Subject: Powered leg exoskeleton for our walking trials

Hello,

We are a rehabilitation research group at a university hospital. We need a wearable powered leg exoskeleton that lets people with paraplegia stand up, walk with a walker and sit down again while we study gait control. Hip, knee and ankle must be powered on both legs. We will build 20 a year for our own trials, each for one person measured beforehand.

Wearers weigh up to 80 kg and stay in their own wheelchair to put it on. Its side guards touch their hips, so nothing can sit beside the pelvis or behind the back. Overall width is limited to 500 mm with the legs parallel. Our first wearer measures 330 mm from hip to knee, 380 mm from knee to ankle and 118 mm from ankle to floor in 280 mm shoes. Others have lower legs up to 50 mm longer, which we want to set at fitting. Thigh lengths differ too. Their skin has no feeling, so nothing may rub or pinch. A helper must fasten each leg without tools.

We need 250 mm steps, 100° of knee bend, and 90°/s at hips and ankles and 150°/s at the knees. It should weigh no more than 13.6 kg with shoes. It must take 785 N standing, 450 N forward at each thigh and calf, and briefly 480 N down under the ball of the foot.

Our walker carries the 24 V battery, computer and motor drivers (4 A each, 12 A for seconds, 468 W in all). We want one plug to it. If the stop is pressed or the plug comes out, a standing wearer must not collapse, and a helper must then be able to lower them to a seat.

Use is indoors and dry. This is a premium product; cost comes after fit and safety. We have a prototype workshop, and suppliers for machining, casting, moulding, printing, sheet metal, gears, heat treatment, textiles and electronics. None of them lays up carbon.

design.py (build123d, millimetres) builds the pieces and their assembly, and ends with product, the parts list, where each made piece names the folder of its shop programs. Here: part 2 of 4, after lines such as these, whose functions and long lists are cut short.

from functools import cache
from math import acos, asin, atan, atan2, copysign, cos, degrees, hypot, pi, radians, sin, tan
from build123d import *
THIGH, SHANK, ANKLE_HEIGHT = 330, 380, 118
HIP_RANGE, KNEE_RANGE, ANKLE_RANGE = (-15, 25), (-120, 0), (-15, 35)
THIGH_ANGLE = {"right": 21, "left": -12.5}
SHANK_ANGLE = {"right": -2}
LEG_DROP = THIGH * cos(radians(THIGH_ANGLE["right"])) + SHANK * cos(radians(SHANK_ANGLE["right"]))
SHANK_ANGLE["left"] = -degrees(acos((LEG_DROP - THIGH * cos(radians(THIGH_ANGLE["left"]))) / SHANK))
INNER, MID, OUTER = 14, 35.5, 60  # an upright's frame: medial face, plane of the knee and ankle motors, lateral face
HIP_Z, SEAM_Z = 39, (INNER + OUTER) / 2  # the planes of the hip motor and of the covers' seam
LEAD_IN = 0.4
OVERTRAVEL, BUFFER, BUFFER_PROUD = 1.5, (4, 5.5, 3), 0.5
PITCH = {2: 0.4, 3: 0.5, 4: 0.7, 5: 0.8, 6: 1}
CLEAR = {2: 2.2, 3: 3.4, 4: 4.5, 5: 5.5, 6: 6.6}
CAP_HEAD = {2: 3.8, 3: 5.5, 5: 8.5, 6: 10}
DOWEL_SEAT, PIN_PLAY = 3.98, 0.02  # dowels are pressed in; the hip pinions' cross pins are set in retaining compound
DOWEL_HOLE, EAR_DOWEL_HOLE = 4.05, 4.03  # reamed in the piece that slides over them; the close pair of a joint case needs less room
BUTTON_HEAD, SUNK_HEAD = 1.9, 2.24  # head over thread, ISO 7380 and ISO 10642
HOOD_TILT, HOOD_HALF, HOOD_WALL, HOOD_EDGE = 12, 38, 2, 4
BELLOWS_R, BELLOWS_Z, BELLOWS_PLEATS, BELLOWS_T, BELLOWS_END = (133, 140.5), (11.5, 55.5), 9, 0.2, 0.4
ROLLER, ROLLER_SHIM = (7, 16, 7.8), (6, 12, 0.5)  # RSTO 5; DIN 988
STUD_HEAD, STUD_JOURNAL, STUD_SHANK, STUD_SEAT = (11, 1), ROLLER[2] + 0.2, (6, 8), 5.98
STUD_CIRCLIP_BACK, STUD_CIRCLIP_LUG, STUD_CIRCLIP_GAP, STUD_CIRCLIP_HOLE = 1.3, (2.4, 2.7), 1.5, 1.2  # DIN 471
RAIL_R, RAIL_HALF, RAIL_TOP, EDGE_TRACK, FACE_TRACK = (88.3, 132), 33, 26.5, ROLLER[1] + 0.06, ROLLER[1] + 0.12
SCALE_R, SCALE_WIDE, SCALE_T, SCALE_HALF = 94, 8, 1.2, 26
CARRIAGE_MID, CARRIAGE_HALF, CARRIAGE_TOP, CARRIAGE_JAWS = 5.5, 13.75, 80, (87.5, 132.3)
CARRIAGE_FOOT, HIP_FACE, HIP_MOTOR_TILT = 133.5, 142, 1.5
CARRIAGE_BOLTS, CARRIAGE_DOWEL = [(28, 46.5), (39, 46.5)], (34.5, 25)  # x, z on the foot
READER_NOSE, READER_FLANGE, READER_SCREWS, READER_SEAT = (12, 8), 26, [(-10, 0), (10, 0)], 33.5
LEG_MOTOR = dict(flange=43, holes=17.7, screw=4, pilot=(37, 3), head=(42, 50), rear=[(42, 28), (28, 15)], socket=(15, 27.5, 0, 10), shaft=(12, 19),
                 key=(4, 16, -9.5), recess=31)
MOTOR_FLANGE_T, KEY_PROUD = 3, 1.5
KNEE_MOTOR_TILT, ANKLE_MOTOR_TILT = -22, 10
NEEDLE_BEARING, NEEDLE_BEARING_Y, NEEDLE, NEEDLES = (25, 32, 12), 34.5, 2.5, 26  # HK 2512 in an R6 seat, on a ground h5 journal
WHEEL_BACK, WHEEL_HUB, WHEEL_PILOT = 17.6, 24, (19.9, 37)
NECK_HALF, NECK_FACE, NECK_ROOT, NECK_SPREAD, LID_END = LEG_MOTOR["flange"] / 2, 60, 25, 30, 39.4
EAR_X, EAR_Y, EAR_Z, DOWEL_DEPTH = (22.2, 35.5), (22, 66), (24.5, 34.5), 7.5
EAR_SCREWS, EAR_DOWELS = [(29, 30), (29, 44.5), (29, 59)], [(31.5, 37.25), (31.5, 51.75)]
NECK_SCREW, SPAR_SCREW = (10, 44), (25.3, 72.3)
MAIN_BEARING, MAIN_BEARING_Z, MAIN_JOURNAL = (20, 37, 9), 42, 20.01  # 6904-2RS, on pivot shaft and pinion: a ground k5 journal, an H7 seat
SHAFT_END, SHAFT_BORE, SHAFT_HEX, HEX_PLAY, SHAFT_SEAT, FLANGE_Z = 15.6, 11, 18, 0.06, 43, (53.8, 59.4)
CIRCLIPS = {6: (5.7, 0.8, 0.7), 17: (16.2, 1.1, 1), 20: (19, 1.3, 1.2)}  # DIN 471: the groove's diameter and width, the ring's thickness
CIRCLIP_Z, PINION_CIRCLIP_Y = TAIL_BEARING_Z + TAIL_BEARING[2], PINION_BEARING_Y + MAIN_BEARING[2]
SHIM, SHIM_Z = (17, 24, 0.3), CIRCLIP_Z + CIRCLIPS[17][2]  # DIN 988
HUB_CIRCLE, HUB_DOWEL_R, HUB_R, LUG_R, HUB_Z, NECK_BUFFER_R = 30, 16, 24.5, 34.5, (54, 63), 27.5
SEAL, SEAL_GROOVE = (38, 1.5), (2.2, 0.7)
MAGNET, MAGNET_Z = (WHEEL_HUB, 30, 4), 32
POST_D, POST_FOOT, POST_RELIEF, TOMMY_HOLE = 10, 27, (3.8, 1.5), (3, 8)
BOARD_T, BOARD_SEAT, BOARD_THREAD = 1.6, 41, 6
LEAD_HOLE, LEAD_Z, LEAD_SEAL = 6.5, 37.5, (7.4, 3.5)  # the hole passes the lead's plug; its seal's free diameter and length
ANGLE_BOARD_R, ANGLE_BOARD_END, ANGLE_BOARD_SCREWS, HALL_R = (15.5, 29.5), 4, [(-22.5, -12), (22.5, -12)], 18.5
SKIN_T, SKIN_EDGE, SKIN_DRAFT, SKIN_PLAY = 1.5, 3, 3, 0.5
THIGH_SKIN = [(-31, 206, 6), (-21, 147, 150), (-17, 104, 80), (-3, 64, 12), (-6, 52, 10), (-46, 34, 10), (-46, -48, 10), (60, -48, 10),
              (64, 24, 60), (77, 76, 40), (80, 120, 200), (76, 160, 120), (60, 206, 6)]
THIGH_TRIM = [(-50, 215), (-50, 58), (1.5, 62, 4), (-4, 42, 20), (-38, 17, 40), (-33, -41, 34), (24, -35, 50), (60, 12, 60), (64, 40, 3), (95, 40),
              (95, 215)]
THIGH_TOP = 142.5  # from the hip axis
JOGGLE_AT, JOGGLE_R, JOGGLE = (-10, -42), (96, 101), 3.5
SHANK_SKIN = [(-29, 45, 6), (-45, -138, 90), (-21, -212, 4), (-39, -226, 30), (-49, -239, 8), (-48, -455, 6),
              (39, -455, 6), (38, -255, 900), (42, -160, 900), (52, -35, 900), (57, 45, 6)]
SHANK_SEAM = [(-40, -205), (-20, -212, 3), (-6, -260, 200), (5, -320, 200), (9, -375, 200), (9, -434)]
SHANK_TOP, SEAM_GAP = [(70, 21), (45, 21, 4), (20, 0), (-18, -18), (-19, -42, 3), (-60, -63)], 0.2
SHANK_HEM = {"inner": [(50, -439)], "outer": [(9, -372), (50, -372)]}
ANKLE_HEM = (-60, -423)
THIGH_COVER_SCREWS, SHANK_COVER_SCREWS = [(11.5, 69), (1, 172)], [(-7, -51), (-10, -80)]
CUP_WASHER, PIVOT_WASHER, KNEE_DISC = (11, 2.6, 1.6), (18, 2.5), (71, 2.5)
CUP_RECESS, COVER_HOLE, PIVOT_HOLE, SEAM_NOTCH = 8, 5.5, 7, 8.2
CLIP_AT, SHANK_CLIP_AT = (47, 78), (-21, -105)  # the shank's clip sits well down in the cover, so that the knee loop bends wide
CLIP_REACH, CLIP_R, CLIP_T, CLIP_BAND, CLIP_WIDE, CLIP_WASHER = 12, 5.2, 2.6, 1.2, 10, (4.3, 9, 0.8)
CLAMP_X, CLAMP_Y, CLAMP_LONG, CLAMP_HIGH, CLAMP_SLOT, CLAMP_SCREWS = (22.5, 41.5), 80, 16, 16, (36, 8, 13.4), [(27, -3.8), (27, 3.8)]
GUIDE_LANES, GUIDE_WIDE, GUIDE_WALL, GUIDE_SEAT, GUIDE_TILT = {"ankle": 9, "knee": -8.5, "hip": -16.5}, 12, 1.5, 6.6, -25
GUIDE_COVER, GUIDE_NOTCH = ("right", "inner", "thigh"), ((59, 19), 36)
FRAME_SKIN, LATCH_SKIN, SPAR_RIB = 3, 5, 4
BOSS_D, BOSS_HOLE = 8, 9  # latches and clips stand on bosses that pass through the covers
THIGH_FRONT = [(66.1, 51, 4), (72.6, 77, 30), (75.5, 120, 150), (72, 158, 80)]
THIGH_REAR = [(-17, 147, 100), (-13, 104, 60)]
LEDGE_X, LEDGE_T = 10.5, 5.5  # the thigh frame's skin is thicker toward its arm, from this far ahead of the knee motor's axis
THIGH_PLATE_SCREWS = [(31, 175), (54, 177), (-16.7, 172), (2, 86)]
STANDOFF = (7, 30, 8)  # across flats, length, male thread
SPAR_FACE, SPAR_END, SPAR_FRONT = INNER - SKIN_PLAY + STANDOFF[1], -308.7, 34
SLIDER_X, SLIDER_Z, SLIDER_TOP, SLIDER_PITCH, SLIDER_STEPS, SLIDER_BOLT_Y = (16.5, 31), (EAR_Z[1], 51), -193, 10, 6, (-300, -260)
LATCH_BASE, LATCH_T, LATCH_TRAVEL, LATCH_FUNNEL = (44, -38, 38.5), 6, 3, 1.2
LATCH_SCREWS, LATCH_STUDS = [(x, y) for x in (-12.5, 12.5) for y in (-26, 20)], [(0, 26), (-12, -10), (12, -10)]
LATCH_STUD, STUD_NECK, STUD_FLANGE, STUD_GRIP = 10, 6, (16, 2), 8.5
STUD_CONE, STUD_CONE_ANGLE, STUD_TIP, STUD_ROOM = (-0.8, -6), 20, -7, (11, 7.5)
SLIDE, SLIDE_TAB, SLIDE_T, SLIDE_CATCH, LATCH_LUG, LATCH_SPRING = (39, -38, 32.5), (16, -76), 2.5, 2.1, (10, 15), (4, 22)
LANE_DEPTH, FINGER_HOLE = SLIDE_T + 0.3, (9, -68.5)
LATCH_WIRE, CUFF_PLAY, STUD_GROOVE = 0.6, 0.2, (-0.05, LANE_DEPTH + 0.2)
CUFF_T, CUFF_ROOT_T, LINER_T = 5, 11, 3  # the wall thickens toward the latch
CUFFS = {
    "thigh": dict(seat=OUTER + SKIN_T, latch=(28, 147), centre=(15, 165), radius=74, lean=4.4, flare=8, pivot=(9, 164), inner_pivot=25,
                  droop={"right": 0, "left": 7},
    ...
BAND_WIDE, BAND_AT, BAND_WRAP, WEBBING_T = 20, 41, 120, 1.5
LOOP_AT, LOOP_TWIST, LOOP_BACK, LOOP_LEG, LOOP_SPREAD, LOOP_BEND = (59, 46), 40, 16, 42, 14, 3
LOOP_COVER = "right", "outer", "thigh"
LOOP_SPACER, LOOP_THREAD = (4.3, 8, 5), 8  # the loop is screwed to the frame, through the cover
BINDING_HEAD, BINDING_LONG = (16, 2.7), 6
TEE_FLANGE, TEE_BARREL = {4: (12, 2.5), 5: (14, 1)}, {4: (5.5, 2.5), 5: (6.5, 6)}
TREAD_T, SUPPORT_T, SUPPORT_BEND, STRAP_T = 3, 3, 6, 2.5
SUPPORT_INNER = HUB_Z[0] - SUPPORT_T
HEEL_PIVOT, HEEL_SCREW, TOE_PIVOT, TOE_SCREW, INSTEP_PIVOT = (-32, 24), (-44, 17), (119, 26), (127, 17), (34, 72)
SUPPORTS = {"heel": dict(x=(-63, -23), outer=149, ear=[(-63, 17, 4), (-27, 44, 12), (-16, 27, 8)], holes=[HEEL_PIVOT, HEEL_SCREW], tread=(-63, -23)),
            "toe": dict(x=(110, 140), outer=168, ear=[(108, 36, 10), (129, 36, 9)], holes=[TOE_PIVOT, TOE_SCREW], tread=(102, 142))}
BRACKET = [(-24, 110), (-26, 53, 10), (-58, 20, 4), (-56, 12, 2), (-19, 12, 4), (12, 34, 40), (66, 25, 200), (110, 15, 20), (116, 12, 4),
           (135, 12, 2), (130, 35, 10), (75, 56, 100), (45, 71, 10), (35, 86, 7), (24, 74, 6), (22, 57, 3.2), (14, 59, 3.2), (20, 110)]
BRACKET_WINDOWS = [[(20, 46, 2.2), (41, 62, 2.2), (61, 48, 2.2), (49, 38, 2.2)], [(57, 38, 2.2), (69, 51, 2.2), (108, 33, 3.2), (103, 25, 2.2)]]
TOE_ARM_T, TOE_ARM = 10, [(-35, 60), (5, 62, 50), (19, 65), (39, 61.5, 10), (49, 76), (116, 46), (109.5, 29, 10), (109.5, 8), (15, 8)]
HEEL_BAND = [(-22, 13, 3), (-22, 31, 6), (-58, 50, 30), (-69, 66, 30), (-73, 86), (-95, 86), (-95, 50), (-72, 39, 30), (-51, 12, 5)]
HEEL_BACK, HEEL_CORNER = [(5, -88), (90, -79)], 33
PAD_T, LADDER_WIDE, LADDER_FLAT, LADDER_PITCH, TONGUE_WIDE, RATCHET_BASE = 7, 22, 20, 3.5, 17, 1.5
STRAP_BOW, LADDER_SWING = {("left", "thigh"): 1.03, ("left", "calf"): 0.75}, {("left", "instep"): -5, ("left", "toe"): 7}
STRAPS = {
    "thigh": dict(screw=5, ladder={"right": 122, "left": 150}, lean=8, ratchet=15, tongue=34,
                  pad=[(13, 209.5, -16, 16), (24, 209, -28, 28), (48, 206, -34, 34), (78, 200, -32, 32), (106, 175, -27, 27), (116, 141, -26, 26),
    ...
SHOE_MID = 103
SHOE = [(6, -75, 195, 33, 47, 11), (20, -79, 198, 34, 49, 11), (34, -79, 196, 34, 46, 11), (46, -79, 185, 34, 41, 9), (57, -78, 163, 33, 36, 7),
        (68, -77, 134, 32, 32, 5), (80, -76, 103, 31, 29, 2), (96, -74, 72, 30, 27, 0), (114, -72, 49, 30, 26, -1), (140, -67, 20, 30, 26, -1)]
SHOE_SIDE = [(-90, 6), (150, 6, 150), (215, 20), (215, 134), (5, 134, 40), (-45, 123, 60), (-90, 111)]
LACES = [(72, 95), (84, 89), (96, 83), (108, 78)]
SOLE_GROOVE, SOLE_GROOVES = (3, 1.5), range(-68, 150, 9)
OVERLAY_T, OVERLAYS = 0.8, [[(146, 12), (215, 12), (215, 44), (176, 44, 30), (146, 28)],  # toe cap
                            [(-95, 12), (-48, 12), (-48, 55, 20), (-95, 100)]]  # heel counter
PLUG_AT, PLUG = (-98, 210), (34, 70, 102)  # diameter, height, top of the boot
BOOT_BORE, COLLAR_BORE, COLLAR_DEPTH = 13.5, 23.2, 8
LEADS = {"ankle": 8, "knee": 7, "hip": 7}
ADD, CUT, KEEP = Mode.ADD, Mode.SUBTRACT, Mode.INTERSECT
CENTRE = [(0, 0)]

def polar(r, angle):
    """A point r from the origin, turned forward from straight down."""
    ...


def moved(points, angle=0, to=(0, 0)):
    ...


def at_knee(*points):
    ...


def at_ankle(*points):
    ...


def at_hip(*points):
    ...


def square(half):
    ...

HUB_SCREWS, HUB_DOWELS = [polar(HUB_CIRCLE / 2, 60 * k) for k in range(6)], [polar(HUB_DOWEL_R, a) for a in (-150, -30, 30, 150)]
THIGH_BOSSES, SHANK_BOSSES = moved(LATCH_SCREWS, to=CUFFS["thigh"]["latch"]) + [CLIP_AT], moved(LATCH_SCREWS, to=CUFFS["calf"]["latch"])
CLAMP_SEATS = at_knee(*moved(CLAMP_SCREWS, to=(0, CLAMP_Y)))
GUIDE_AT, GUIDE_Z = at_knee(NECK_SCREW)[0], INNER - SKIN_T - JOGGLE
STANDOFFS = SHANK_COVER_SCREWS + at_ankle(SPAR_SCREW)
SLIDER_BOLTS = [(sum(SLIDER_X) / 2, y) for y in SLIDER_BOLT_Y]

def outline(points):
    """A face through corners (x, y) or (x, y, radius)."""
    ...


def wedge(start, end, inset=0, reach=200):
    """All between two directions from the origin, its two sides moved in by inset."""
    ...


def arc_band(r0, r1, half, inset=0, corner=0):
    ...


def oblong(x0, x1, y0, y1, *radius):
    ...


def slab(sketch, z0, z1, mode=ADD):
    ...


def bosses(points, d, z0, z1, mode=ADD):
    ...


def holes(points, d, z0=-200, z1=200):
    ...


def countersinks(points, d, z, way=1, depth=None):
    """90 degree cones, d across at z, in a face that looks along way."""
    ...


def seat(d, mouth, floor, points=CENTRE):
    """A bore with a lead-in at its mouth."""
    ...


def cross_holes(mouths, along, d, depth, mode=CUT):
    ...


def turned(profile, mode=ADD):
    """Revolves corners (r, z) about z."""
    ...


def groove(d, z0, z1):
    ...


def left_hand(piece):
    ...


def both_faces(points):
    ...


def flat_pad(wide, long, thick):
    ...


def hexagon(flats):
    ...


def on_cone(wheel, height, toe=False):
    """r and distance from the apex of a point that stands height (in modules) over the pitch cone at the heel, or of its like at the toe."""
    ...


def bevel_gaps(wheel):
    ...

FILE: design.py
def bevel_wheel_profile():
    heel, toe, foot = ((r, MID - z) for r, z in (on_cone(True, 1), on_cone(True, 1, True), on_cone(True, -1.45, True)))
    bore, pilot, hub, low = SHAFT_HEX / 2, WHEEL_PILOT[0] / 2, WHEEL_HUB / 2 - 0.03, SHIM_Z + SHIM[2]
    return [(bore, low), (16, low), (18.4, CIRCLIP_Z), (21, WHEEL_BACK), (heel[0] - 2.7, WHEEL_BACK), heel, toe, foot, (foot[0] - 1.2, foot[1]),
            (14, MAGNET_Z - 1), (14, MAGNET_Z), (hub, MAGNET_Z), (hub, MAIN_BEARING_Z - 0.3), (hub - 0.3, MAIN_BEARING_Z),
            (pilot + 0.3, MAIN_BEARING_Z), (pilot, MAIN_BEARING_Z - 0.3), (pilot, WHEEL_PILOT[1]), (bore, WHEEL_PILOT[1])]


def make_bevel_wheel():
    with BuildPart() as wheel:
        turned(bevel_wheel_profile())
        add([Pos(0, 0, MID) * Rot(0, 180, 0) * gap for gap in bevel_gaps(True)], mode=CUT)
        slab(hexagon(SHAFT_HEX), 0, OUTER, CUT)
    return wheel.part


def centre_post_profile():
    long = OUTER + JOGGLE - POST_FOOT
    return [(0, -6.5), (2, -6.5), (2.5, -6), (2.5, 0), (POST_D / 2, 0), (POST_D / 2, long), (2.5, long), (2.5, long - 10), (0, long - 10)]


def make_centre_post():
    with BuildPart() as post:
        turned(centre_post_profile())
        groove(POST_RELIEF[0], -POST_RELIEF[1], 0)
        cross_holes([(-POST_D / 2, 0, TOMMY_HOLE[1])], (1, 0, 0), TOMMY_HOLE[0], POST_D)
    return post.part


def ring(bore, outside, high, z=0):
    with BuildPart() as piece:
        bosses(CENTRE, outside, z, z + high)
        holes(CENTRE, bore)
    return piece.part


def knee_spacer_profile():
    r0, r1, high = CLEAR[5] / 2, PIVOT_WASHER[0] / 2, JOGGLE - SKIN_PLAY
    return [(r0, 0), (r1, 0), (r1, high), (r0, high)]


def make_knee_spacer():
    with BuildPart() as spacer:
        turned(knee_spacer_profile())
    return spacer.part


# Links

def output_hub(centre, motor_tilt, travel, body, top):
    """A link's plate with its hub dowelled to the pivot shaft's flange, and two lugs that meet the case's neck just past the ends of the travel."""
    neck = 180 + motor_tilt
    free = wedge(neck - NECK_SPREAD - travel[1] - OVERTRAVEL, neck + NECK_SPREAD - travel[0] + OVERTRAVEL, reach=40)
    with BuildSketch() as plan:
        with Locations(centre):
            Circle(LUG_R)
            add(free, mode=CUT)
            Circle(HUB_R)
        add(body)
    slab(plan.sketch, HUB_Z[0], top)
    bosses([centre], 2 * HUB_R, top, HUB_Z[1])
    seat(SHAFT_SEAT, HUB_Z[0], FLANGE_Z[1], [centre])
    holes([centre], POST_D + 2)
    holes(moved(HUB_DOWELS, to=centre), DOWEL_HOLE)
    holes(moved(HUB_SCREWS, to=centre), CLEAR[4])
    countersinks(moved(HUB_SCREWS, to=centre), 4 * SUNK_HEAD, HUB_Z[1])


def thigh_top():
    return [*at_hip((58, -HIP_FACE), (-27, -HIP_FACE)), *THIGH_REAR]


def stud_rooms(kind):
    cuff = CUFFS[kind]
    holes(moved(LATCH_STUDS, to=cuff["latch"]), STUD_ROOM[0], cuff["seat"] - STUD_ROOM[1], cuff["seat"])


def loop_seat():
    """The plane of the pull loop's spacer on the front of the right thigh frame, looking out."""
    (x0, y0, _), (x1, y1, _) = THIGH_FRONT[:2]
    y, z = LOOP_AT
    return Plane((x0 + (x1 - x0) * (y - y0) / (y1 - y0), y, z), (0, 0, 1), (y1 - y0, x0 - x1, 0))


def make_right_thigh_frame(loop=True):
    floor, neck = OUTER - FRAME_SKIN, NECK_FACE + 6
    with BuildPart() as frame:
        slab(outline([*THIGH_FRONT, *thigh_top(), (-3, 79, 10),
                      *at_knee((-EAR_X[0] - 2, neck, 2), (EAR_X[0], neck, 4.2), (EAR_X[0], 30.5, 3), (29, EAR_Y[0], 3), (EAR_X[1], EAR_Y[0], 3),
                               (EAR_X[1] + 3, EAR_Y[1], 6.2))]),
             INNER + FRAME_SKIN, OUTER)
        motor_bay = [*at_hip((-17.3, -130), (-15.8, -229, 4.2)), *at_knee((-EAR_X[0], 101), (-EAR_X[0], 10), (EAR_X[0], 10), (EAR_X[0], 106, 2)),
                     (70.6, 87, 4.2), (72.5, 121, 30), (69.8, 156, 20), (65.5, 169, 4.2), *at_hip((22.5, -161, 4.2), (22.5, -130))]
        slab(outline(motor_bay), 0, OUTER - LEDGE_T, CUT)
        slab(outline([*motor_bay[:4], *at_knee((LEDGE_X, 10), (LEDGE_X, 150, 10)), *motor_bay[-3:]]), 0, floor, CUT)
        # the cables run on the medial side of the arm and the front wall
        slab(outline([*at_knee((0, 10), (60, 10)), (90, 135), *at_knee((0, 145))]), 0, EAR_Z[1], CUT)
        holes(CLAMP_SEATS, 3, EAR_Z[1], EAR_Z[1] + 10)
        stud_rooms("thigh")
        holes(at_knee(*EAR_SCREWS), 6)
        holes(at_knee(*EAR_DOWELS), EAR_DOWEL_HOLE, EAR_Z[1], EAR_Z[1] + 9)
        holes(THIGH_PLATE_SCREWS, 3, 0, INNER + FRAME_SKIN + 7.5)
        bosses(THIGH_BOSSES, BOSS_D, OUTER, OUTER + SKIN_T)
        holes(THIGH_BOSSES, 4)
        down = (*polar(1, HIP_MOTOR_TILT), 0)
        cross_holes([(*at_hip((x, -HIP_FACE))[0], z) for x, z in CARRIAGE_BOLTS], down, 6, 15.5)
        cross_holes([(*at_hip((CARRIAGE_DOWEL[0], -HIP_FACE))[0], CARRIAGE_DOWEL[1])], down, DOWEL_SEAT, 8)
        if loop:
            cross_holes([loop_seat().origin], -loop_seat().z_dir, 4, LOOP_THREAD)
    return frame.part


def make_left_thigh_frame():
    return left_hand(make_right_thigh_frame(loop=False))


def thigh_plate_outline():
    """It closes the frame over the hip motor, and leaves the knee motor free."""
    start, end = NECK_FACE + MOTOR_FLANGE_T + 2.6, NECK_FACE + LEG_MOTOR["head"][1] + LEG_MOTOR["rear"][0][1] + 3
    return outline([(73.8, 138, 2), THIGH_FRONT[-1], *thigh_top(), (-3, 79, 10), *at_knee((-23, start, 2), (-11, start, 2), (-11, end, 4.5))])


@cache
def make_right_thigh_plate():
    with BuildPart() as plate:
        slab(thigh_plate_outline(), INNER, INNER + FRAME_SKIN)
        holes(THIGH_PLATE_SCREWS, CLEAR[3])
        countersinks(THIGH_PLATE_SCREWS, 3 * SUNK_HEAD, INNER, -1)
        holes(THIGH_COVER_SCREWS, 3)
    return plate.part


def make_left_thigh_plate():
    return left_hand(make_right_thigh_plate())


@cache
def make_right_shank_spar():
    top = OUTER + SKIN_PLAY
    body = outline([(33, -5), (45, -42, 20), (36, -160, 500), (SPAR_FRONT, -255, 500), (SPAR_FRONT, SPAR_END, 1), (8.2, SPAR_END, 2),
                    *at_ankle((20.5, 140, 30)), (-38, -138, 80), (-31, -58, 20), (-23, -24)])
    with BuildPart() as spar:
        slab(body, SPAR_FACE, top)
        holes(CENTRE, 92, 0, HUB_Z[0])  # the knee case turns in here
        output_hub((0, 0), KNEE_MOTOR_TILT, KNEE_RANGE, body, top)
        for pocket, skin in (([(39.5, -52, 6), (33, -144, 6), (-32, -144, 6), (-30.5, -111, 6), (-5.5, -111, 6), (-1, -52, 6)], LATCH_SKIN),
                             ([(33, -144 - SPAR_RIB, 6), (31, -186, 6), (-17.5, -186, 6), (-30.5, -144 - SPAR_RIB, 6)], FRAME_SKIN),
                             ([(13, -186 - SPAR_RIB, 6), (13, -240, 6), (0, -240, 6), (-16, -186 - SPAR_RIB, 6)], FRAME_SKIN)):
            slab(outline(pocket), 0, top - skin, CUT)
        slab(oblong(SLIDER_X[0] - 0.03, SLIDER_X[1] + 0.03, SPAR_END - 10, SLIDER_TOP + 1, 3.2), 0, SLIDER_Z[1], CUT)
        holes(SLIDER_BOLTS, 6)
        stud_rooms("calf")
        holes(STANDOFFS + [SHANK_CLIP_AT], 4, SPAR_FACE, SPAR_FACE + 10)
        bosses(SHANK_BOSSES, BOSS_D, top, top + SKIN_T)
        holes(SHANK_BOSSES, 4)
    return spar.part


def make_left_shank_spar():
    return left_hand(make_right_shank_spar())


def make_shank_slider():
    """The same on both legs, turned over."""
    (rear, front), half = SLIDER_X, (SLIDER_Z[1] - SLIDER_Z[0]) / 2
    (x, first), (_, second) = SLIDER_BOLTS
    with BuildPart() as slider:
        slab(outline([(rear, SLIDER_TOP, 3.2), (front, SLIDER_TOP, 3.2), (front, 28 - SHANK, 3),
                      *at_ankle((29, EAR_Y[0], 3), (EAR_X[0], 30.5, 3), (EAR_X[0], 61, 3)), (rear, SPAR_END - 1.5, 3.2)]), -half, half)
        holes([(x, y) for y in range(first, second + SLIDER_STEPS * SLIDER_PITCH + 1, SLIDER_PITCH)], CLEAR[6])
        holes(at_ankle(*EAR_SCREWS), 6)
        holes(at_ankle(*EAR_DOWELS), EAR_DOWEL_HOLE)
    return slider.part


def make_cable_clamp():
    """The cables run along x."""
    (middle, wide, deep), half = CLAMP_SLOT, CLAMP_LONG / 2
    screws = [(y, x) for x, y in CLAMP_SCREWS]
    with BuildPart() as clamp:
        slab(oblong(-half, half, *CLAMP_X, 1), -CLAMP_HIGH, 0)
        slab(oblong(-CLAMP_LONG, CLAMP_LONG, middle - wide / 2, middle + wide / 2), -deep, 0, CUT)
        holes(screws, CLEAR[3])
        countersinks(screws, 3 * SUNK_HEAD, -CLAMP_HIGH, -1)
    return clamp.part


def make_cable_guide():
    """It lies on the cover, with the cables along x; its foot stands on the knee case's neck."""
    spans = [(y - LEADS[lead] / 2, y + LEADS[lead] / 2, LEADS[lead]) for lead, y in GUIDE_LANES.items()]
    low, high, top = min(spans)[0] - 2 * GUIDE_WALL, max(spans)[1] + 2 * GUIDE_WALL, max(LEADS.values()) + GUIDE_WALL
    with BuildPart() as guide:
        with BuildSketch(Plane.YZ):
            add(outline([(low, 0), (low, -top, 6), (high, -top, 6), (high, 0)]))
            for y0, y1, d in spans:
                add(outline([(y0, 0), (y0, -d, d / 2 - 0.5), (y1, -d, d / 2 - 0.5), (y1, 0)]), mode=CUT)
        extrude(amount=GUIDE_WIDE / 2, both=True)
        bosses(CENTRE, BOSS_D, 0, SKIN_T + JOGGLE - SKIN_PLAY)
        holes(CENTRE, CLEAR[4])
        holes(CENTRE, CUP_RECESS, -top, -GUIDE_SEAT)
    return guide.part



def plug(points, top, inset, past=0):
    """A drafted block with a rounded edge, from the plane of the seam (or past it) to top, all less inset."""
    slope = tan(radians(SKIN_DRAFT))
    with BuildPart() as block:
        rim = Face(outline(points).outer_wire().offset_2d(past * slope - inset)) if inset else outline(points)
        extrude(Pos(0, 0, SEAM_Z - past) * rim, amount=top - inset - SEAM_Z + past, dir=(0, 0, 1), taper=SKIN_DRAFT)
        fillet(block.edges().group_by(Axis.Z)[-1], SKIN_EDGE - inset)
    return block.part


@cache
def thigh_form(inset=0, past=0):
    top, run = OUTER + SKIN_T, (JOGGLE_R[1] - JOGGLE_R[0]) / JOGGLE
    with BuildPart() as form:
        add(plug(THIGH_SKIN, top + JOGGLE, inset, past))
        with Locations((*JOGGLE_AT, top - inset)):  # the raised end laps over the shank cover
            Cone(JOGGLE_R[1] + 5 * run, JOGGLE_R[1] - 5 * run, 10, mode=KEEP)
        add(plug(THIGH_SKIN, top, inset, past))
    return form.part


@cache
def shank_form(inset=0, past=0):
    return plug(SHANK_SKIN, OUTER + SKIN_PLAY + SKIN_T, inset, past)


def latch_holes(cuff):
    at = CUFFS[cuff]["latch"]
    return [(p, BOSS_HOLE) for p in moved(LATCH_SCREWS, to=at)] + [(p, STUD_ROOM[0]) for p in moved(LATCH_STUDS, to=at)]


def cover_trim(side, face, link):
    """What is left of a formed cover, seen from the side."""
    if link == "thigh":
        points = THIGH_TRIM
        cuts = [((0, THIGH), 2 * THIGH_TOP), ((0, 0), PIVOT_HOLE)]
        cuts += [(p, COVER_HOLE) for p in THIGH_COVER_SCREWS] if face == "inner" else latch_holes("thigh") + [(CLIP_AT, BOSS_HOLE)]
        cuts += [(GUIDE_AT, BOSS_HOLE), GUIDE_NOTCH] * ((side, face, link) == GUIDE_COVER)
    elif link == "shank":
        seam = SHANK_SEAM if face == "inner" else SHANK_SEAM[:-2]
        points = [*SHANK_TOP, (-60, SHANK_SEAM[0][1]), *seam, *SHANK_HEM[face]]
        cuts = [((0, 0), 2 * HUB_R + 3)]
        cuts += [(p, COVER_HOLE) for p in STANDOFFS] if face == "inner" else latch_holes("calf") + [((0, -SHANK), 2 * HUB_R + 3)]
    else:
        points = [*moved(SHANK_SEAM, to=(-SEAM_GAP, -SEAM_GAP)), ANKLE_HEM, (ANKLE_HEM[0], SHANK_SEAM[0][1] - 1)]
        notch = at_ankle((NECK_SCREW[0] + (SEAM_NOTCH - COVER_HOLE) / 2, NECK_SCREW[1]))[0], SEAM_NOTCH  # its washer clamps both sides of the seam
        cuts = [((0, -SHANK), PIVOT_HOLE), notch] if face == "inner" else [((0, -SHANK), 2 * HUB_R + 3)]
    with BuildSketch() as trim:
        add(outline(points))
        for point, d in cuts:
            with Locations(point):
                Circle(d / 2, mode=CUT)
    return trim.sketch


def handed(shape, side, face):
    """A right outer cover or its tool, mirrored into one of the four places."""
    shape = shape.mirror(Plane.XY.offset(SEAM_Z)) if face == "inner" else shape
    return shape.mirror(Plane.XY) if side == "left" else shape


@cache
def shell(form):
    with BuildPart() as formed:
        add(form())
        add(form(SKIN_T, 1), mode=CUT)
    return formed.part


def make_cover(side, face, link):
    with BuildPart() as cover:
        add(shell(thigh_form if link == "thigh" else shank_form))
        slab(cover_trim(side, face, link), 0, 2 * OUTER, KEEP)
        if (side, face, link) == LOOP_COVER:
            cross_holes([loop_seat().origin], loop_seat().z_dir, BOSS_HOLE, LOOP_SPACER[2])
        add(handed(cover.part, side, face), mode=Mode.REPLACE)
    return cover.part


def knee_disc_profile():
    r, high = KNEE_DISC[0] / 2, KNEE_DISC[1]
    return [(PIVOT_HOLE / 2, 0), (r, 0), (r, 1), (r - 4, high), (PIVOT_HOLE / 2, high)]


def pivot_washer_profile():
    r, high, sink = PIVOT_WASHER[0] / 2, PIVOT_WASHER[1], 5 * SUNK_HEAD / 2
    return [(PIVOT_HOLE / 2, 0), (r, 0), (r, high - 1), (r - 1.5, high), (sink, high), (PIVOT_HOLE / 2, high - sink + PIVOT_HOLE / 2)]


def cup_washer_profile(screw):
    (d, high, floor), bore = CUP_WASHER, CLEAR[screw] / 2
    return [(bore, 0), (d / 2, 0), (d / 2, high - 0.6), (d / 2 - 0.6, high), (CUP_RECESS / 2, high), (CUP_RECESS / 2, floor), (bore, floor)]


def make_knee_disc():
    with BuildPart() as disc:
        turned(knee_disc_profile())
    return disc.part


def make_pivot_washer():
    with BuildPart() as washer:
        turned(pivot_washer_profile())
    return washer.part


def make_cup_washer(screw):
    with BuildPart() as washer:
        turned(cup_washer_profile(screw))
    return washer.part


# Cuffs and their latches

def make_latch_base():
    (wide, low, high), lane, half = LATCH_BASE, SLIDE[0] / 2 + 0.25, LATCH_SPRING[0] / 2
    with BuildPart() as base:
        slab(outline([(-wide / 2, low, 1), (wide / 2, low, 1), (wide / 2, high, 6), (-wide / 2, high, 6)]), 0, LATCH_T)
        slab(oblong(-lane, lane, low - 10, SLIDE[2] + LATCH_TRAVEL, 3.2), 0, LANE_DEPTH, CUT)
        slab(oblong(-half - 0.2, half + 0.2, LATCH_LUG[0] - LATCH_SPRING[1] - 2, LATCH_LUG[0], 1.1), 0, 2 * half + 0.3, CUT)
        slab(oblong(-half, half, *LATCH_LUG), 0, LANE_DEPTH)  # seats the spring and stops the slide
        bosses(LATCH_SCREWS, BOSS_D, 0, LANE_DEPTH)
        holes(LATCH_SCREWS, CLEAR[4])
        countersinks(LATCH_SCREWS, 4 * SUNK_HEAD, LATCH_T)
        holes(LATCH_STUDS, LATCH_STUD)
        countersinks(LATCH_STUDS, LATCH_STUD + 2 * LATCH_FUNNEL, LATCH_T, depth=LATCH_FUNNEL)
    return base.part


def make_latch_slide():
    (wide, low, high), (tab, end), half = SLIDE, SLIDE_TAB, LATCH_SPRING[0] / 2 + 0.25
    side = [(tab / 2, end, 5), (tab / 2, low, 4), (wide / 2, low, 4), (wide / 2, high, 4)]
    with BuildPart() as slide:
        with BuildSketch():
            add(outline(side + [(-x, y, r) for x, y, r in side[::-1]]))
            add(oblong(-half, half, LATCH_LUG[0] - LATCH_SPRING[1], LATCH_LUG[1]), mode=CUT)
            with Locations(*moved(LATCH_STUDS, to=(0, -(SLIDE_CATCH + LATCH_TRAVEL) / 2))):
                SlotCenterToCenter(LATCH_TRAVEL - SLIDE_CATCH, LATCH_STUD + 0.5, rotation=90, mode=CUT)
            with Locations(*moved(LATCH_SCREWS, to=(0, -LATCH_TRAVEL / 2))):
                SlotCenterToCenter(LATCH_TRAVEL, BOSS_HOLE, rotation=90, mode=CUT)
            with Locations((0, FINGER_HOLE[1])):
                Circle(FINGER_HOLE[0] / 2, mode=CUT)
        extrude(amount=SLIDE_T)
    return slide.part


def make_latch_spring():
    return ring(LATCH_SPRING[0] - 2 * LATCH_WIRE, *LATCH_SPRING)


def cuff_stud_profile():
    r, top, (flange, thick) = LATCH_STUD / 2 - 0.1, LATCH_T + CUFF_PLAY + STUD_GRIP, STUD_FLANGE
    nose = r - (STUD_CONE[0] - STUD_CONE[1]) * tan(radians(STUD_CONE_ANGLE))
    return [(0, STUD_TIP), (nose - 1, STUD_TIP), (nose, STUD_CONE[1]), (r, STUD_CONE[0]), (r, top), (flange / 2, top), (flange / 2, top + thick),
            (0, top + thick)]


def cuff_stud_groove():
    """Both its edges are chamfered: one draws the head in, the other leads the shank into the base."""
    r, (low, high) = LATCH_STUD / 2, STUD_GROOVE
    return [(r, low - LEAD_IN), (r - LEAD_IN, low), (STUD_NECK / 2, low), (STUD_NECK / 2, high), (r - LEAD_IN, high), (r, high + LEAD_IN)]


def make_cuff_stud():
    with BuildPart() as stud:
        turned(cuff_stud_profile())
        turned(cuff_stud_groove(), CUT)
    return stud.part


def cuff_walls(kind):
    """z of a cuff's two outer faces."""
    near = CUFFS[kind]["seat"] + LATCH_T + CUFF_PLAY
    return near, near + 2 * CUFFS[kind]["radius"]


def cuff_axis(kind):
    """The middle of a cuff: x down the limb, y forward."""
    return Pos(*CUFFS[kind]["centre"], sum(cuff_walls(kind)) / 2) * Rot(0, 0, CUFFS[kind]["lean"] - 90)


def cuff_hollow(kind):
    """Radius of a cuff's inside, and how far outward of the middle its centre lies."""
    return CUFFS[kind]["radius"] - (CUFF_ROOT_T + CUFF_T) / 2, (CUFF_ROOT_T - CUFF_T) / 2


def trough(outside, inside, shift=0):
    """A long U about x, open toward -y."""
    with BuildPart() as u:
        with BuildSketch(Plane.YZ):
            with Locations((-100, 0)):
                SlotCenterToCenter(200, 2 * outside)
            with Locations((-100, shift)):
                SlotCenterToCenter(200, 2 * inside, mode=CUT)
            Rectangle(200, 200, mode=KEEP)
        extrude(amount=150, both=True)
    return u.part


def strap_pivots(kind, side):
    cuff = CUFFS[kind]
    return moved([(-cuff["inner_pivot"], 0), (0, 0)], cuff["droop"][side], cuff["pivot"])


def make_cuff(side, kind):
    cuff, (near, far) = CUFFS[kind], cuff_walls(kind)
    r, window = cuff["radius"], outline(cuff["window"])
    with BuildPart() as sides:
        slab(outline(cuff["inner"]), 0, near + r)
        slab(outline(cuff["outer"]), near + r, far + 5)
    with BuildPart() as saddle:  # lies flat on the whole latch base
        slab(Pos(cuff["latch"]) * oblong(-LATCH_BASE[0] / 2, LATCH_BASE[0] / 2, *LATCH_BASE[1:], 6), near, near + r)
        add(cuff_axis(kind) * trough(r + 20, *cuff_hollow(kind)), mode=KEEP)
    with BuildPart() as piece:
        if cuff["flare"]:  # a raised rim behind and under the window
            add(cuff_axis(kind) * trough(r + 1.5, r - 1))
            slab(outline(moved(cuff["window"][:2], to=(-cuff["flare"], -1)) + moved(cuff["window"][2:], to=(-cuff["flare"], -5))), near + 15, far + 5,
                 KEEP)
        add(cuff_axis(kind) * trough(r, *cuff_hollow(kind)))
        add(saddle.part)
        add(sides.part, mode=KEEP)
        slab(window, 0, far + 5, CUT)
        studs = moved(LATCH_STUDS, to=cuff["latch"])
        holes(studs, LATCH_STUD, 0, near + r)
        holes(studs, STUD_FLANGE[0] + 0.4, near + STUD_GRIP, near + r)
        for pivot, face, way in zip(strap_pivots(kind, side), (near, far), (1, -1)):
            holes([pivot], TEE_BARREL[5][0] + 0.2, face - way, near + r)
            holes([pivot], TEE_FLANGE[5][0] + 0.4, face + way * (TEE_BARREL[5][1] - STRAP_T), near + r)
    return piece.part if side == "right" else left_hand(piece.part)


def liner_wing(kind, face):
    """Corners of a liner's flat end, from one edge round to the other."""
    liner = CUFFS[kind]["liner"]
    half = [(liner["half"], -1), *liner[face]]
    return half + [(-x, *rest) for x, *rest in half[::-1]]


def make_liner(kind):
    r, liner = cuff_hollow(kind)[0], CUFFS[kind]["liner"]
    with BuildPart() as foam:
        for face, z in (("inner", -r), ("outer", 0)):
            slab(outline([*liner_wing(kind, face), (-liner["half"], r + 1), (liner["half"], r + 1)]), z, z + r)
        add(trough(r, r - LINER_T), mode=KEEP)
        slab(oblong(-liner["window"], liner["window"], -1, r + 1), -r, r, CUT)
    return foam.part


def make_thigh_band():
    r = CUFFS["thigh"]["radius"]
    with BuildPart() as band:
        extrude(Plane.YZ * Rot(0, 0, 90) * arc_band(r, r + WEBBING_T, BAND_WRAP / 2), amount=BAND_WIDE / 2, both=True)
    return band.part


def loop_path():
    """The pull loop's middle line as straights (length) and bends (degrees, radius); its two ends lie on each other under the screw."""
    r, a = LOOP_BEND + WEBBING_T / 2, radians(LOOP_SPREAD)
    nose = (LOOP_BACK / 2 + r * cos(a) + LOOP_LEG * sin(a)) / cos(a)
    lap = WEBBING_T + 0.05
    return [LOOP_BACK - 1, (90 - LOOP_SPREAD, r), LOOP_LEG, (180 + 2 * LOOP_SPREAD, nose), LOOP_LEG - lap / cos(a), (90 - LOOP_SPREAD, r),
            LOOP_BACK - 1 + lap * tan(a)]


def make_pull_loop():
    here, sides = Pos(1 - LOOP_BACK / 2, WEBBING_T / 2), (Pos(0, WEBBING_T / 2), Pos(0, -WEBBING_T / 2))
    edges = [Edge.make_line(*((here * s).position for s in sides))]
    for step in loop_path():
        if isinstance(step, tuple):
            stations = [here * Pos(0, step[1]) * Rot(0, 0, step[0] * k) * Pos(0, -step[1]) for k in (0, 0.5, 1)]
        else:
            stations = [here, here * Pos(step, 0)]
        draw = Edge.make_line if len(stations) == 2 else Edge.make_three_point_arc
        edges += [draw(*((station * s).position for station in stations)) for s in sides]
        here = stations[-1]
    edges.append(Edge.make_line(*((here * s).position for s in sides)))
    with BuildPart() as loop:
        extrude(Plane.YZ * Face(Wire(edges)), amount=BAND_WIDE / 2, both=True)
        holes(CENTRE, CLEAR[4], -1, 5)
    return loop.part


# Foot frame

@cache
def make_right_foot_bracket():
    with BuildPart() as bracket:
        output_hub((0, ANKLE_HEIGHT), ANKLE_MOTOR_TILT, ANKLE_RANGE, outline(BRACKET), OUTER)
        slab(outline(BRACKET) & outline(TOE_ARM), OUTER, HUB_Z[0] + TOE_ARM_T)
        for window in BRACKET_WINDOWS:
            slab(outline(window), 0, HUB_Z[0] + TOE_ARM_T, CUT)
        holes([HEEL_PIVOT, HEEL_SCREW, TOE_PIVOT, INSTEP_PIVOT], CLEAR[4])
        countersinks([INSTEP_PIVOT], 4 * SUNK_HEAD, HUB_Z[0], -1)
        holes([TOE_SCREW], 4)
    return bracket.part


def make_left_foot_bracket():
    return left_hand(make_right_foot_bracket())

def support_ear(kind):
    """Corners of a sole support's upturned end, from the top of its bend."""
    (x0, x1), root = SUPPORTS[kind]["x"], TREAD_T + SUPPORT_T + SUPPORT_BEND
    return [(x0, root), *SUPPORTS[kind]["ear"], (x1, root)]


def make_support(side, kind):
    support = SUPPORTS[kind]
    (x0, x1), outer = support["x"], support["outer"]
    with BuildPart() as piece:
        with BuildSketch(Plane.YZ):
            add(oblong(TREAD_T, 80, SUPPORT_INNER, outer, SUPPORT_BEND + SUPPORT_T))
            add(oblong(TREAD_T + SUPPORT_T, 90, SUPPORT_INNER + SUPPORT_T, outer - SUPPORT_T, SUPPORT_BEND), mode=CUT)
        extrude(amount=200, both=True)
        slab(outline([(x0, 0), *support_ear(kind), (x1, 0)]), 0, outer, KEEP)
        holes(support["holes"], CLEAR[4], 0, OUTER)
        holes(support["holes"][:1], CLEAR[4])
        countersinks(support["holes"], 4 * SUNK_HEAD, SUPPORT_INNER, -1)
        countersinks(support["holes"][:1], 4 * SUNK_HEAD, outer)
    return piece.part if side == "right" else left_hand(piece.part)


def make_tread(kind):
    x0, x1 = SUPPORTS[kind]["tread"]
    return flat_pad(x1 - x0, SUPPORTS[kind]["outer"] - SUPPORT_INNER, TREAD_T)


@cache
def make_right_heel_band():
    far = SUPPORTS["heel"]["outer"] - SUPPORT_T
    with BuildPart() as band:
        for wall, mode in ((0, ADD), (STRAP_T, CUT)):
            loft([Plane.XZ.offset(-y) * oblong(back + wall, 40, OUTER + wall, far - wall, HEEL_CORNER - wall) for y, back in HEEL_BACK], mode=mode)
        slab(outline(HEEL_BAND), 0, far + 1, KEEP)
        holes([HEEL_PIVOT, HEEL_SCREW], TEE_BARREL[4][0] + 0.2, 0, SHOE_MID)
        holes([HEEL_PIVOT], CLEAR[4])
    return band.part


def make_left_heel_band():
    return left_hand(make_right_heel_band())


# Angle board

def make_angle_board():
    with BuildPart() as board:
        with BuildSketch():
            Circle(ANGLE_BOARD_R[1])
            Circle(ANGLE_BOARD_R[0], mode=CUT)
            add(oblong(-40, 40, -40, ANGLE_BOARD_END), mode=KEEP)
        extrude(amount=BOARD_T)
        holes(ANGLE_BOARD_SCREWS, CLEAR[2])
    return board.part


# Bought units

def make_gear_motor(size):
    (pilot, proud), (wide, reach, start, end), long = size["pilot"], size["socket"], size["head"][1]
    with BuildPart() as motor:
        slab(oblong(*[way * size["flange"] / 2 for way in (-1, 1, -1, 1)], 3), 0, MOTOR_FLANGE_T)
        bosses(CENTRE, pilot - 0.04, -proud, 0)
        if "recess" in size:
            holes(CENTRE, size["recess"], -proud, 0)
        z = 0
        for d, high in [size["head"], *size["rear"]]:
            turned([(0, z), (d / 2, z), (d / 2, z + high - 0.8), (d / 2 - 0.8, z + high), (0, z + high)])
            z += high
        slab(oblong(-wide / 2, wide / 2, 0, reach, 1), long + start, long + end)  # keyed socket with the lead's plug
        holes(square(size["holes"]), CLEAR[size["screw"]], 0, MOTOR_FLANGE_T)
        holes(CENTRE, size["shaft"][0] + 0.06, -proud, 12)
    return motor.part


def make_motor_shaft(size):
    d, long = size["shaft"]
    with BuildPart() as shaft:
        turned([(0, -long), (d / 2 - 0.5, -long), (d / 2 - 0.005, 0.5 - long), (d / 2 - 0.005, 11.95), (0, 11.95)])
        if "key" in size:
            wide, length, z = size["key"]
            with BuildSketch(Plane((0, 0, z), (0, 0, 1), (1, 0, 0))):
                SlotOverall(length, wide - 0.02)
            extrude(amount=d / 2 + KEY_PROUD)
        else:
            cross_holes([(-d, 0, size["pin"][1])], (1, 0, 0), size["pin"][0] + PIN_PLAY, 2 * d)
    return shaft.part


def make_bearing_ring(size, outer):
    r0, r1, wide = size[0] / 2, size[1] / 2, size[2]
    split = r0 + 0.32 * (r1 - r0)
    with BuildPart() as race:
        if outer:  # with its two seals, set back
            turned([(split + 0.03, 0.3), (r1 - 2, 0.3), (r1 - 2, 0), (r1, 0, 0.3), (r1, wide, 0.3), (r1 - 2, wide), (r1 - 2, wide - 0.3),
                    (split + 0.03, wide - 0.3)])
        else:
            turned([(r0, 0, 0.45), (split, 0), (split, wide), (r0, wide, 0.45)])
    return race.part


def make_needle_cup():
    bore, outside, wide = NEEDLE_BEARING
    wall = (outside - bore) / 2 - NEEDLE
    with BuildPart() as cup:
        bosses(CENTRE, outside, 0, wide)
        fillet(cup.edges().filter_by(GeomType.CIRCLE), 0.8 * wall)
        holes(CENTRE, outside - 2 * wall, wall, wide - wall)
        holes(CENTRE, bore + 0.4 * NEEDLE)
    return cup.part


def make_needle_cage():
    pitch, wide = NEEDLE_BEARING[0] + NEEDLE, NEEDLE_BEARING[2]
    with BuildPart() as cage:
        bosses(CENTRE, pitch + 0.5 * NEEDLE, 1.1, wide - 1.1)
        holes(CENTRE, pitch - 0.4 * NEEDLE)
        bosses([polar(pitch / 2, k * 360 / NEEDLES) for k in range(NEEDLES)], NEEDLE - 0.02, 1.8, wide - 1.8)
    return cage.part


def make_track_roller():
    r0, r1, wide = ROLLER[0] / 2 + 0.01, ROLLER[1] / 2, ROLLER[2]
    with BuildPart() as roller:
        turned([(r0, 0), (r1, 0, 0.5), (r1, wide, 0.5), (r0, wide)])
    return roller.part


def make_bellows(side, way):
    """Folded as the leg stands, between the carriage's end and the housing's end wall; way is 1 for the one ahead."""
    (r0, r1), folds = BELLOWS_R, 2 * BELLOWS_PLEATS
    carriage = THIGH_ANGLE[side] + HIP_MOTOR_TILT + CARRIAGE_MID - HOOD_TILT + way * CARRIAGE_HALF
    start, end = carriage + way * degrees(BELLOWS_END / 2 / r1), way * (HOOD_HALF - degrees((HOOD_WALL + BELLOWS_END / 2) / r1))
    pleats = Wire.make_polygon([polar((r1 - 0.3, r0)[k % 2], start + (end - start) * k / folds) for k in range(folds + 1)], close=False)
    with BuildPart() as bellows:
        with BuildSketch() as plan:
            add(Face(pleats.offset_2d(BELLOWS_T / 2)))
            add(Rot(0, 0, carriage) * oblong(0, way * BELLOWS_END, -r1, -r0))
            add(Rot(0, 0, way * HOOD_HALF) * oblong(-way * HOOD_WALL, -way * (HOOD_WALL + BELLOWS_END), -r1, -r0))
        slab(plan.sketch, *BELLOWS_Z)
    return bellows.part if side == "right" else left_hand(bellows.part)


def make_arc_scale():
    with BuildPart() as tape:
        slab(arc_band(SCALE_R - SCALE_WIDE / 2, SCALE_R + SCALE_WIDE / 2, SCALE_HALF), RAIL_TOP, RAIL_TOP + SCALE_T)
    return tape.part


def make_read_head():
    x, y = READER_NOSE[0] / 2, READER_NOSE[1] / 2
    with BuildPart() as head:
        slab(oblong(-x, x, -y, y, 3), RAIL_TOP + SCALE_T + 0.4 - READER_SEAT, 3.8)
        slab(oblong(-READER_FLANGE / 2, READER_FLANGE / 2, -y, y, 2), 0, BOARD_T)
        holes(READER_SCREWS, CLEAR[2])
    return head.part


def make_circlip(shaft):
    r = CIRCLIPS[shaft][0] / 2
    with BuildPart() as clip:
        with BuildSketch():
            with Locations((0, 0.5)):
                Circle(r + 1.8)
            add(oblong(-5, 5, -20, 0))
            Circle(r + 3.8, mode=KEEP)
            Circle(r, mode=CUT)
            add(oblong(-1.6, 1.6, -20, 0), mode=CUT)
        extrude(amount=CIRCLIPS[shaft][2])
        holes(both_faces([(3.3, -r - 1.5)]), 1.7)
    return clip.part


def make_stud_circlip():
    (d, _, thick), (wide, high), gap = CIRCLIPS[STUD_SHANK[0]], STUD_CIRCLIP_LUG, STUD_CIRCLIP_GAP / 2
    eye = d / 2 + high - STUD_CIRCLIP_HOLE
    with BuildPart() as clip:
        with BuildSketch():
            with Locations((0, 0.2 * STUD_CIRCLIP_BACK)):
                Circle(d / 2 + 0.8 * STUD_CIRCLIP_BACK)
            add(oblong(-gap - wide, gap + wide, -2 * d, -0.3 * d))
            Circle(d / 2 + high, mode=KEEP)
            Circle(d / 2, mode=CUT)
            add(oblong(-gap, gap, -2 * d, 0), mode=CUT)
        extrude(amount=thick)
        holes(both_faces([polar(eye, degrees(asin((gap + wide / 2) / eye)))]), STUD_CIRCLIP_HOLE)
    return clip.part


def make_face_seal():
    with BuildPart() as seal:
        Torus(sum(SEAL) / 2, SEAL[1] / 2)
    return seal.part


def screw(head, d, long, key):
    """head: its corners (r, z) from the shank to the top."""
    top = head[-1][1]
    with BuildPart() as piece:
        turned([(0, -long), (0.39 * d, -long), (d / 2, 0.11 * d - long), *head, (0, top)])
        slab(hexagon(key), top - 0.4 * d, top, CUT)
    return piece.part


def make_cap_screw(d, long):
    r = CAP_HEAD[d] / 2
    return screw([(d / 2, 0), (r, 0), (r, 0.9 * d), (0.9 * r, d)], d, long, 0.8 * d)


def make_sunk_screw(d, long):
    r = SUNK_HEAD * d / 2
    return screw([(d / 2, d / 2 - r), (r, 0)], d, long, 0.62 * d)


def make_button_screw(d, long):
    r = BUTTON_HEAD * d / 2
    return screw([(d / 2, 0), (r, 0), (r, 0.08 * d), (0.75 * r, 0.42 * d, d / 2), (0.42 * r, 0.55 * d)], d, long, 0.62 * d)


def make_binding_screw():
    r, high = BINDING_HEAD[0] / 2, BINDING_HEAD[1]
    return screw([(2.5, 0), (r, 0), (r, 0.6), (0.65 * r, high - 0.4, 6), (0.3 * r, high)], 5, BINDING_LONG, 3)


def make_tee_nut(d):
    (flange, thick), (barrel, long) = TEE_FLANGE[d], TEE_BARREL[d]
    with BuildPart() as nut:
        bosses(CENTRE, flange, 0, thick)
        bosses(CENTRE, barrel, -long, 0)
        holes(CENTRE, d)
    return nut.part


def make_pin(d, long):
    with BuildPart() as pin:
        bosses(CENTRE, d, 0, long)
        chamfer(pin.edges().filter_by(GeomType.CIRCLE), d / 10)
    return pin.part


def make_standoff():
    (flats, long, male), undercut = STANDOFF, 1.5 * PITCH[4]
    with BuildPart() as standoff:
        bosses(CENTRE, 1.18 * flats, 0, long)
        chamfer(standoff.edges().filter_by(GeomType.CIRCLE), 0.08 * flats)
        slab(Rot(0, 0, 30) * hexagon(flats), 0, long, KEEP)
        holes(CENTRE, 4, long - male, long)
        bosses(CENTRE, 4 - 1.3 * PITCH[4], -undercut, 0)
        bosses(CENTRE, 4, -male, -undercut)
        chamfer(standoff.edges().group_by(Axis.Z)[0], 0.6 * PITCH[4])
    return standoff.part


def make_cable_clip():
    """The cable runs along y; the screw is at +x."""
    r, bend, upper, end = CLIP_R - CLIP_BAND / 2, 1 + CLIP_BAND / 2, CLIP_T - CLIP_BAND / 2, CLIP_REACH + CLIP_WIDE / 2
    fall = degrees(asin((CLIP_R - upper - bend) / (r + bend)))
    foot = (r + bend) * cos(radians(fall))
    with BuildPart() as clip:
        with BuildLine(Plane.XZ) as path:
            Line((end, CLIP_BAND / 2), (0, CLIP_BAND / 2))
            CenterArc((0, CLIP_R), r, -90, -270 - fall)
            CenterArc((foot, upper + bend), bend, 180 - fall, 90 + fall)
            Line((foot, upper), (end, upper))
        with BuildSketch(Plane((end, 0, CLIP_BAND / 2), (0, 1, 0), (-1, 0, 0))):
            Rectangle(CLIP_WIDE, CLIP_BAND)
        sweep(path=path.line)
        holes([(CLIP_REACH, 0)], 4.4)
        fillet(clip.edges().filter_by(Axis.Z).group_by(Axis.X)[-1], 0.4 * CLIP_WIDE)
    return clip.part


def make_lead_seal(lead=0):
    with BuildPart() as seal:
        bosses(CENTRE, LEAD_SEAL[0], 0, LEAD_SEAL[1])
        chamfer(seal.edges().filter_by(GeomType.CIRCLE), 0.6)
        if lead:
            holes(CENTRE, lead)
    return seal.part


def make_tether_plug():
    """The cables' jackets and braids are potted in the boot's collar; only their cores pass its neck."""
    r, high, top, collar, neck = PLUG[0] / 2, PLUG[1], PLUG[2], COLLAR_BORE / 2, BOOT_BORE / 2
    with BuildPart() as piece:
        turned([(0, 10), (r - 4, 10), (r - 4, 0), (r + 1, 0, 1), (r + 1, 20, 1), (r - 2, 20), (r - 2, high - 22), (r, high - 22, 1), (r, high, 4),
                (9, high), (8, top - 13), (collar + 1.5, top - 13, 1), (collar + 1, top), (collar, top), (collar, top - COLLAR_DEPTH),
                (neck, top - COLLAR_DEPTH - 3), (neck, 20), (0, 20)])
        with PolarLocations(r + 1.6, 18):
            Cylinder(1.4, 38, mode=CUT)
    return piece.part


def make_pad(kind, side):
    """A binding's cushion: piped along both edges and crowned between them."""
    rows, r = STRAPS[kind]["pad"], PAD_T / 2
    bow, straight = STRAP_BOW.get((side, kind), 1), rows[2][0]
    points = [Vector(0, y + (bow - 1) * max(0, y - straight), z) for y, z, _, _ in rows]
    sections = []
    for k, (point, (_, _, x0, x1)) in enumerate(zip(points, rows)):
        way = sum(((b - a).normalized() for a, b in zip(points[max(k - 1, 0):], points[max(k, 1):k + 2])), Vector())
        a, b, c, d = (x0 + r, r), (x1 - r, r), (x1 - 5, 1.5 - r), (x0 + 5, 1.5 - r)
        rim = Wire([Edge.make_line(a, b), Edge.make_three_point_arc(b, (x1, 0.5), c), Edge.make_three_point_arc(c, ((x0 + x1) / 2, -r - 1), d),
                    Edge.make_three_point_arc(d, (x0, 0.5), a)])
        sections.append(Plane(point, (1, 0, 0), way) * Face(rim))
    with BuildPart() as pad:
        loft(sections[::-1])
    return pad.part if side == "right" else left_hand(pad.part)


def strap_hole(kind):
    return TEE_BARREL[STRAPS[kind]["screw"]][0] + 0.2


def ladder_bend(kind):
    return Pos(0, LADDER_FLAT) * Rot(-STRAPS[kind]["lean"], 0, 0)


def make_ladder(kind, side):
    """Its tail is cut to length at the fitting."""
    half, long = LADDER_WIDE / 2, STRAPS[kind]["ladder"][side] - LADDER_FLAT
    teeth = [p for k in range(int((long - 14) / LADDER_PITCH))
             for p in ((2 + k * LADDER_PITCH, STRAP_T), (2 + k * LADDER_PITCH + 0.5, STRAP_T + 1.2))]
    with BuildPart() as tail:
        slab(outline([(-half, 0), (half, 0), (half, long, half - 2), (-half, long, half - 2)]), 0, STRAP_T)
        extrude(Plane.YZ * outline([(2, 1), *teeth[:-1], (teeth[-2][0], 1)]), amount=half - 1, both=True)
    with BuildPart() as ladder:
        slab(outline([(-half, LADDER_FLAT + 0.6), (-half, -half, half - 0.5), (half, -half, half - 0.5), (half, LADDER_FLAT + 0.6)]), 0, STRAP_T)
        add(ladder_bend(kind) * tail.part)
        holes(CENTRE, strap_hole(kind))
    return ladder.part


@cache
def make_ratchet():
    half = LADDER_WIDE / 2 + 0.3
    with BuildPart() as ratchet:
        extrude(Plane.YZ * outline([(14, 7), (14, 12, 2), (34, 16, 40), (56, 11), (56, 8), (34, 11, 40)]), amount=half + 3, both=True)  # lever
        slab(outline([(-10, 14), (10, 14), (half + 4, 36, 40), (9, 56, 6), (-9, 56, 6), (-half - 4, 36, 40)]), 0, 20, KEEP)
        with BuildSketch():
            with Locations((-5.5, 36), (5.5, 36)):
                Ellipse(3.4, 13)
        extrude(amount=20, mode=CUT)
        extrude(Plane.YZ * outline([(3, 4.5), (3, 8, 1), (15, 11), (15, 4.5)]), amount=half - 2, both=True)  # release pawl
        for x in (-half - 1.5, half):
            extrude(Plane.YZ.offset(x) * outline([(4, 0), (6, 9, 3), (36, 13, 4), (42, 0)]), amount=1.5, dir=(1, 0, 0))
        slab(oblong(-half - 1.5, half + 1.5, 4, 42), -RATCHET_BASE, 0)
        cross_holes([(-half - 2.5, 11, 6.5), (-half - 2.5, 32, 8)], (1, 0, 0), 4, 2 * half + 5, ADD)
    return ratchet.part


def make_tongue(kind):
    half, long = TONGUE_WIDE / 2, STRAPS[kind]["tongue"]
    with BuildPart() as tongue:
        slab(oblong(-half, half, -half, long + half, half - 0.5), 0, STRAP_T)
        bosses([(0, long)], TONGUE_WIDE - 2, STRAP_T, STRAP_T + 2)
        fillet(tongue.edges().group_by(Axis.Z)[-1], 1.5)
        holes(CENTRE, strap_hole(kind))
    return tongue.part


def last(y, heel, toe, narrow, wide, drift, grow=0):
    """One level of the shoe."""
    points = []
    for k in range(20):
        c, s = cos(k * pi / 10), sin(k * pi / 10)
        ahead = (1 + sin(c * pi / 2)) / 2
        half = (narrow + (wide - narrow) * ahead + grow) * s * (1 + 0.6 * c * c)
        points.append(Vector((heel + toe) / 2 + ((toe - heel) / 2 + grow) * c, y, SHOE_MID + drift * ahead + half))
    return Face(Wire([Edge.make_spline(points, periodic=True, parameters=list(range(21)))]))


@cache
def make_right_shoe():
    with BuildSketch() as grooves:
        with Locations(*[(x, SHOE[0][0]) for x in SOLE_GROOVES]):
            Rectangle(SOLE_GROOVE[0], 2 * SOLE_GROOVE[1])
    with BuildPart() as shoe:
        loft([last(*row, grow=OVERLAY_T) for row in SHOE])
        slab(Sketch([outline(overlay) for overlay in OVERLAYS]), 0, 200, KEEP)
        loft([last(*row) for row in SHOE])
        extrude(last(0, *SHOE[1][1:], grow=2 * OVERLAY_T), amount=15, dir=(0, 1, 0))
        slab(outline(SHOE_SIDE), 0, 200, KEEP)
        slab(grooves.sketch, 0, 200, CUT)
        loft([last(24, -70, 40, 27, 27, 0), last(SHOE[-1][0] + 1, *SHOE[-1][1:], grow=-5)], mode=CUT)
        for x, y in LACES:
            for twist in (-14, 14):
                with Locations(Pos(x, y, SHOE_MID + 2) * Rot(0, 0, -25) * Rot(0, 90 + twist, 0) * Pos(0, -17.5 + twist / 20)):
                    Torus(19, 2.2)
    return shoe.part


def make_left_shoe():
    return left_hand(make_right_shoe())


# Where each copy sits

SIDES = ("right", "left")
SIGN = {"right": 1, "left": -1}
HIP = Pos(0, 0, ANKLE_HEIGHT + LEG_DROP) * Plane.XZ.location
FLIP = Rot(0, 180, 0)
COPIES = []  # piece, number, side, station, body, place


def leg_frames(side):
    """The frames of one leg as if it were the right one."""
    f = {"hip": HIP * Rot(0, 0, HOOD_TILT), "carriage": HIP * Rot(0, 0, THIGH_ANGLE[side] + HIP_MOTOR_TILT)}
    f["thigh"] = HIP * Rot(0, 0, THIGH_ANGLE[side]) * Pos(0, -THIGH)
    f["shank"] = f["thigh"] * Rot(0, 0, SHANK_ANGLE[side] - THIGH_ANGLE[side])
    f["knee"] = f["thigh"] * Rot(0, 0, KNEE_MOTOR_TILT)
    f["ankle"] = f["shank"] * Pos(0, -SHANK) * Rot(0, 0, ANKLE_MOTOR_TILT)
    f["foot"] = f["shank"] * Pos(0, -SHANK) * Rot(0, 0, -SHANK_ANGLE[side]) * Pos(0, -ANKLE_HEIGHT)
    return f


FRAMES = {side: leg_frames(side) for side in SIDES}


def across(v, side):
    return Vector(v.X, SIGN[side] * v.Y, v.Z)


def spots(points, z, way=1):
    return [Pos(x, y, z) * (FLIP if way < 0 else Pos()) for x, y in points]


def buffer_spots(stops, z):
    return [face * Plane((0, way * (BUFFER_PROUD - BUFFER[2]), z), (1, 0, 0), (0, way, 0)).location for face, way in stops]


def station(side, name, body, frame):
    """Gives put(piece, spots). On the left, a piece named with * is its mirrored twin; any other is turned over."""
    def put(piece, places=(Pos(),), body=body):
        twin = piece.startswith("*")
        piece = piece.replace("*", side.capitalize() + " ")
        for place in places:
            p = Plane(frame * place)
            place = Plane(across(p.origin, side), across(p.x_dir, side) * (1 if twin else SIGN[side]),
                          across(p.z_dir, side) * (SIGN[side] if twin else 1)).location
            COPIES.append((piece, 1 + sum(c[0] == piece for c in COPIES), side, name, body if body == "hip" else f"{side} {body}", place))
    return put
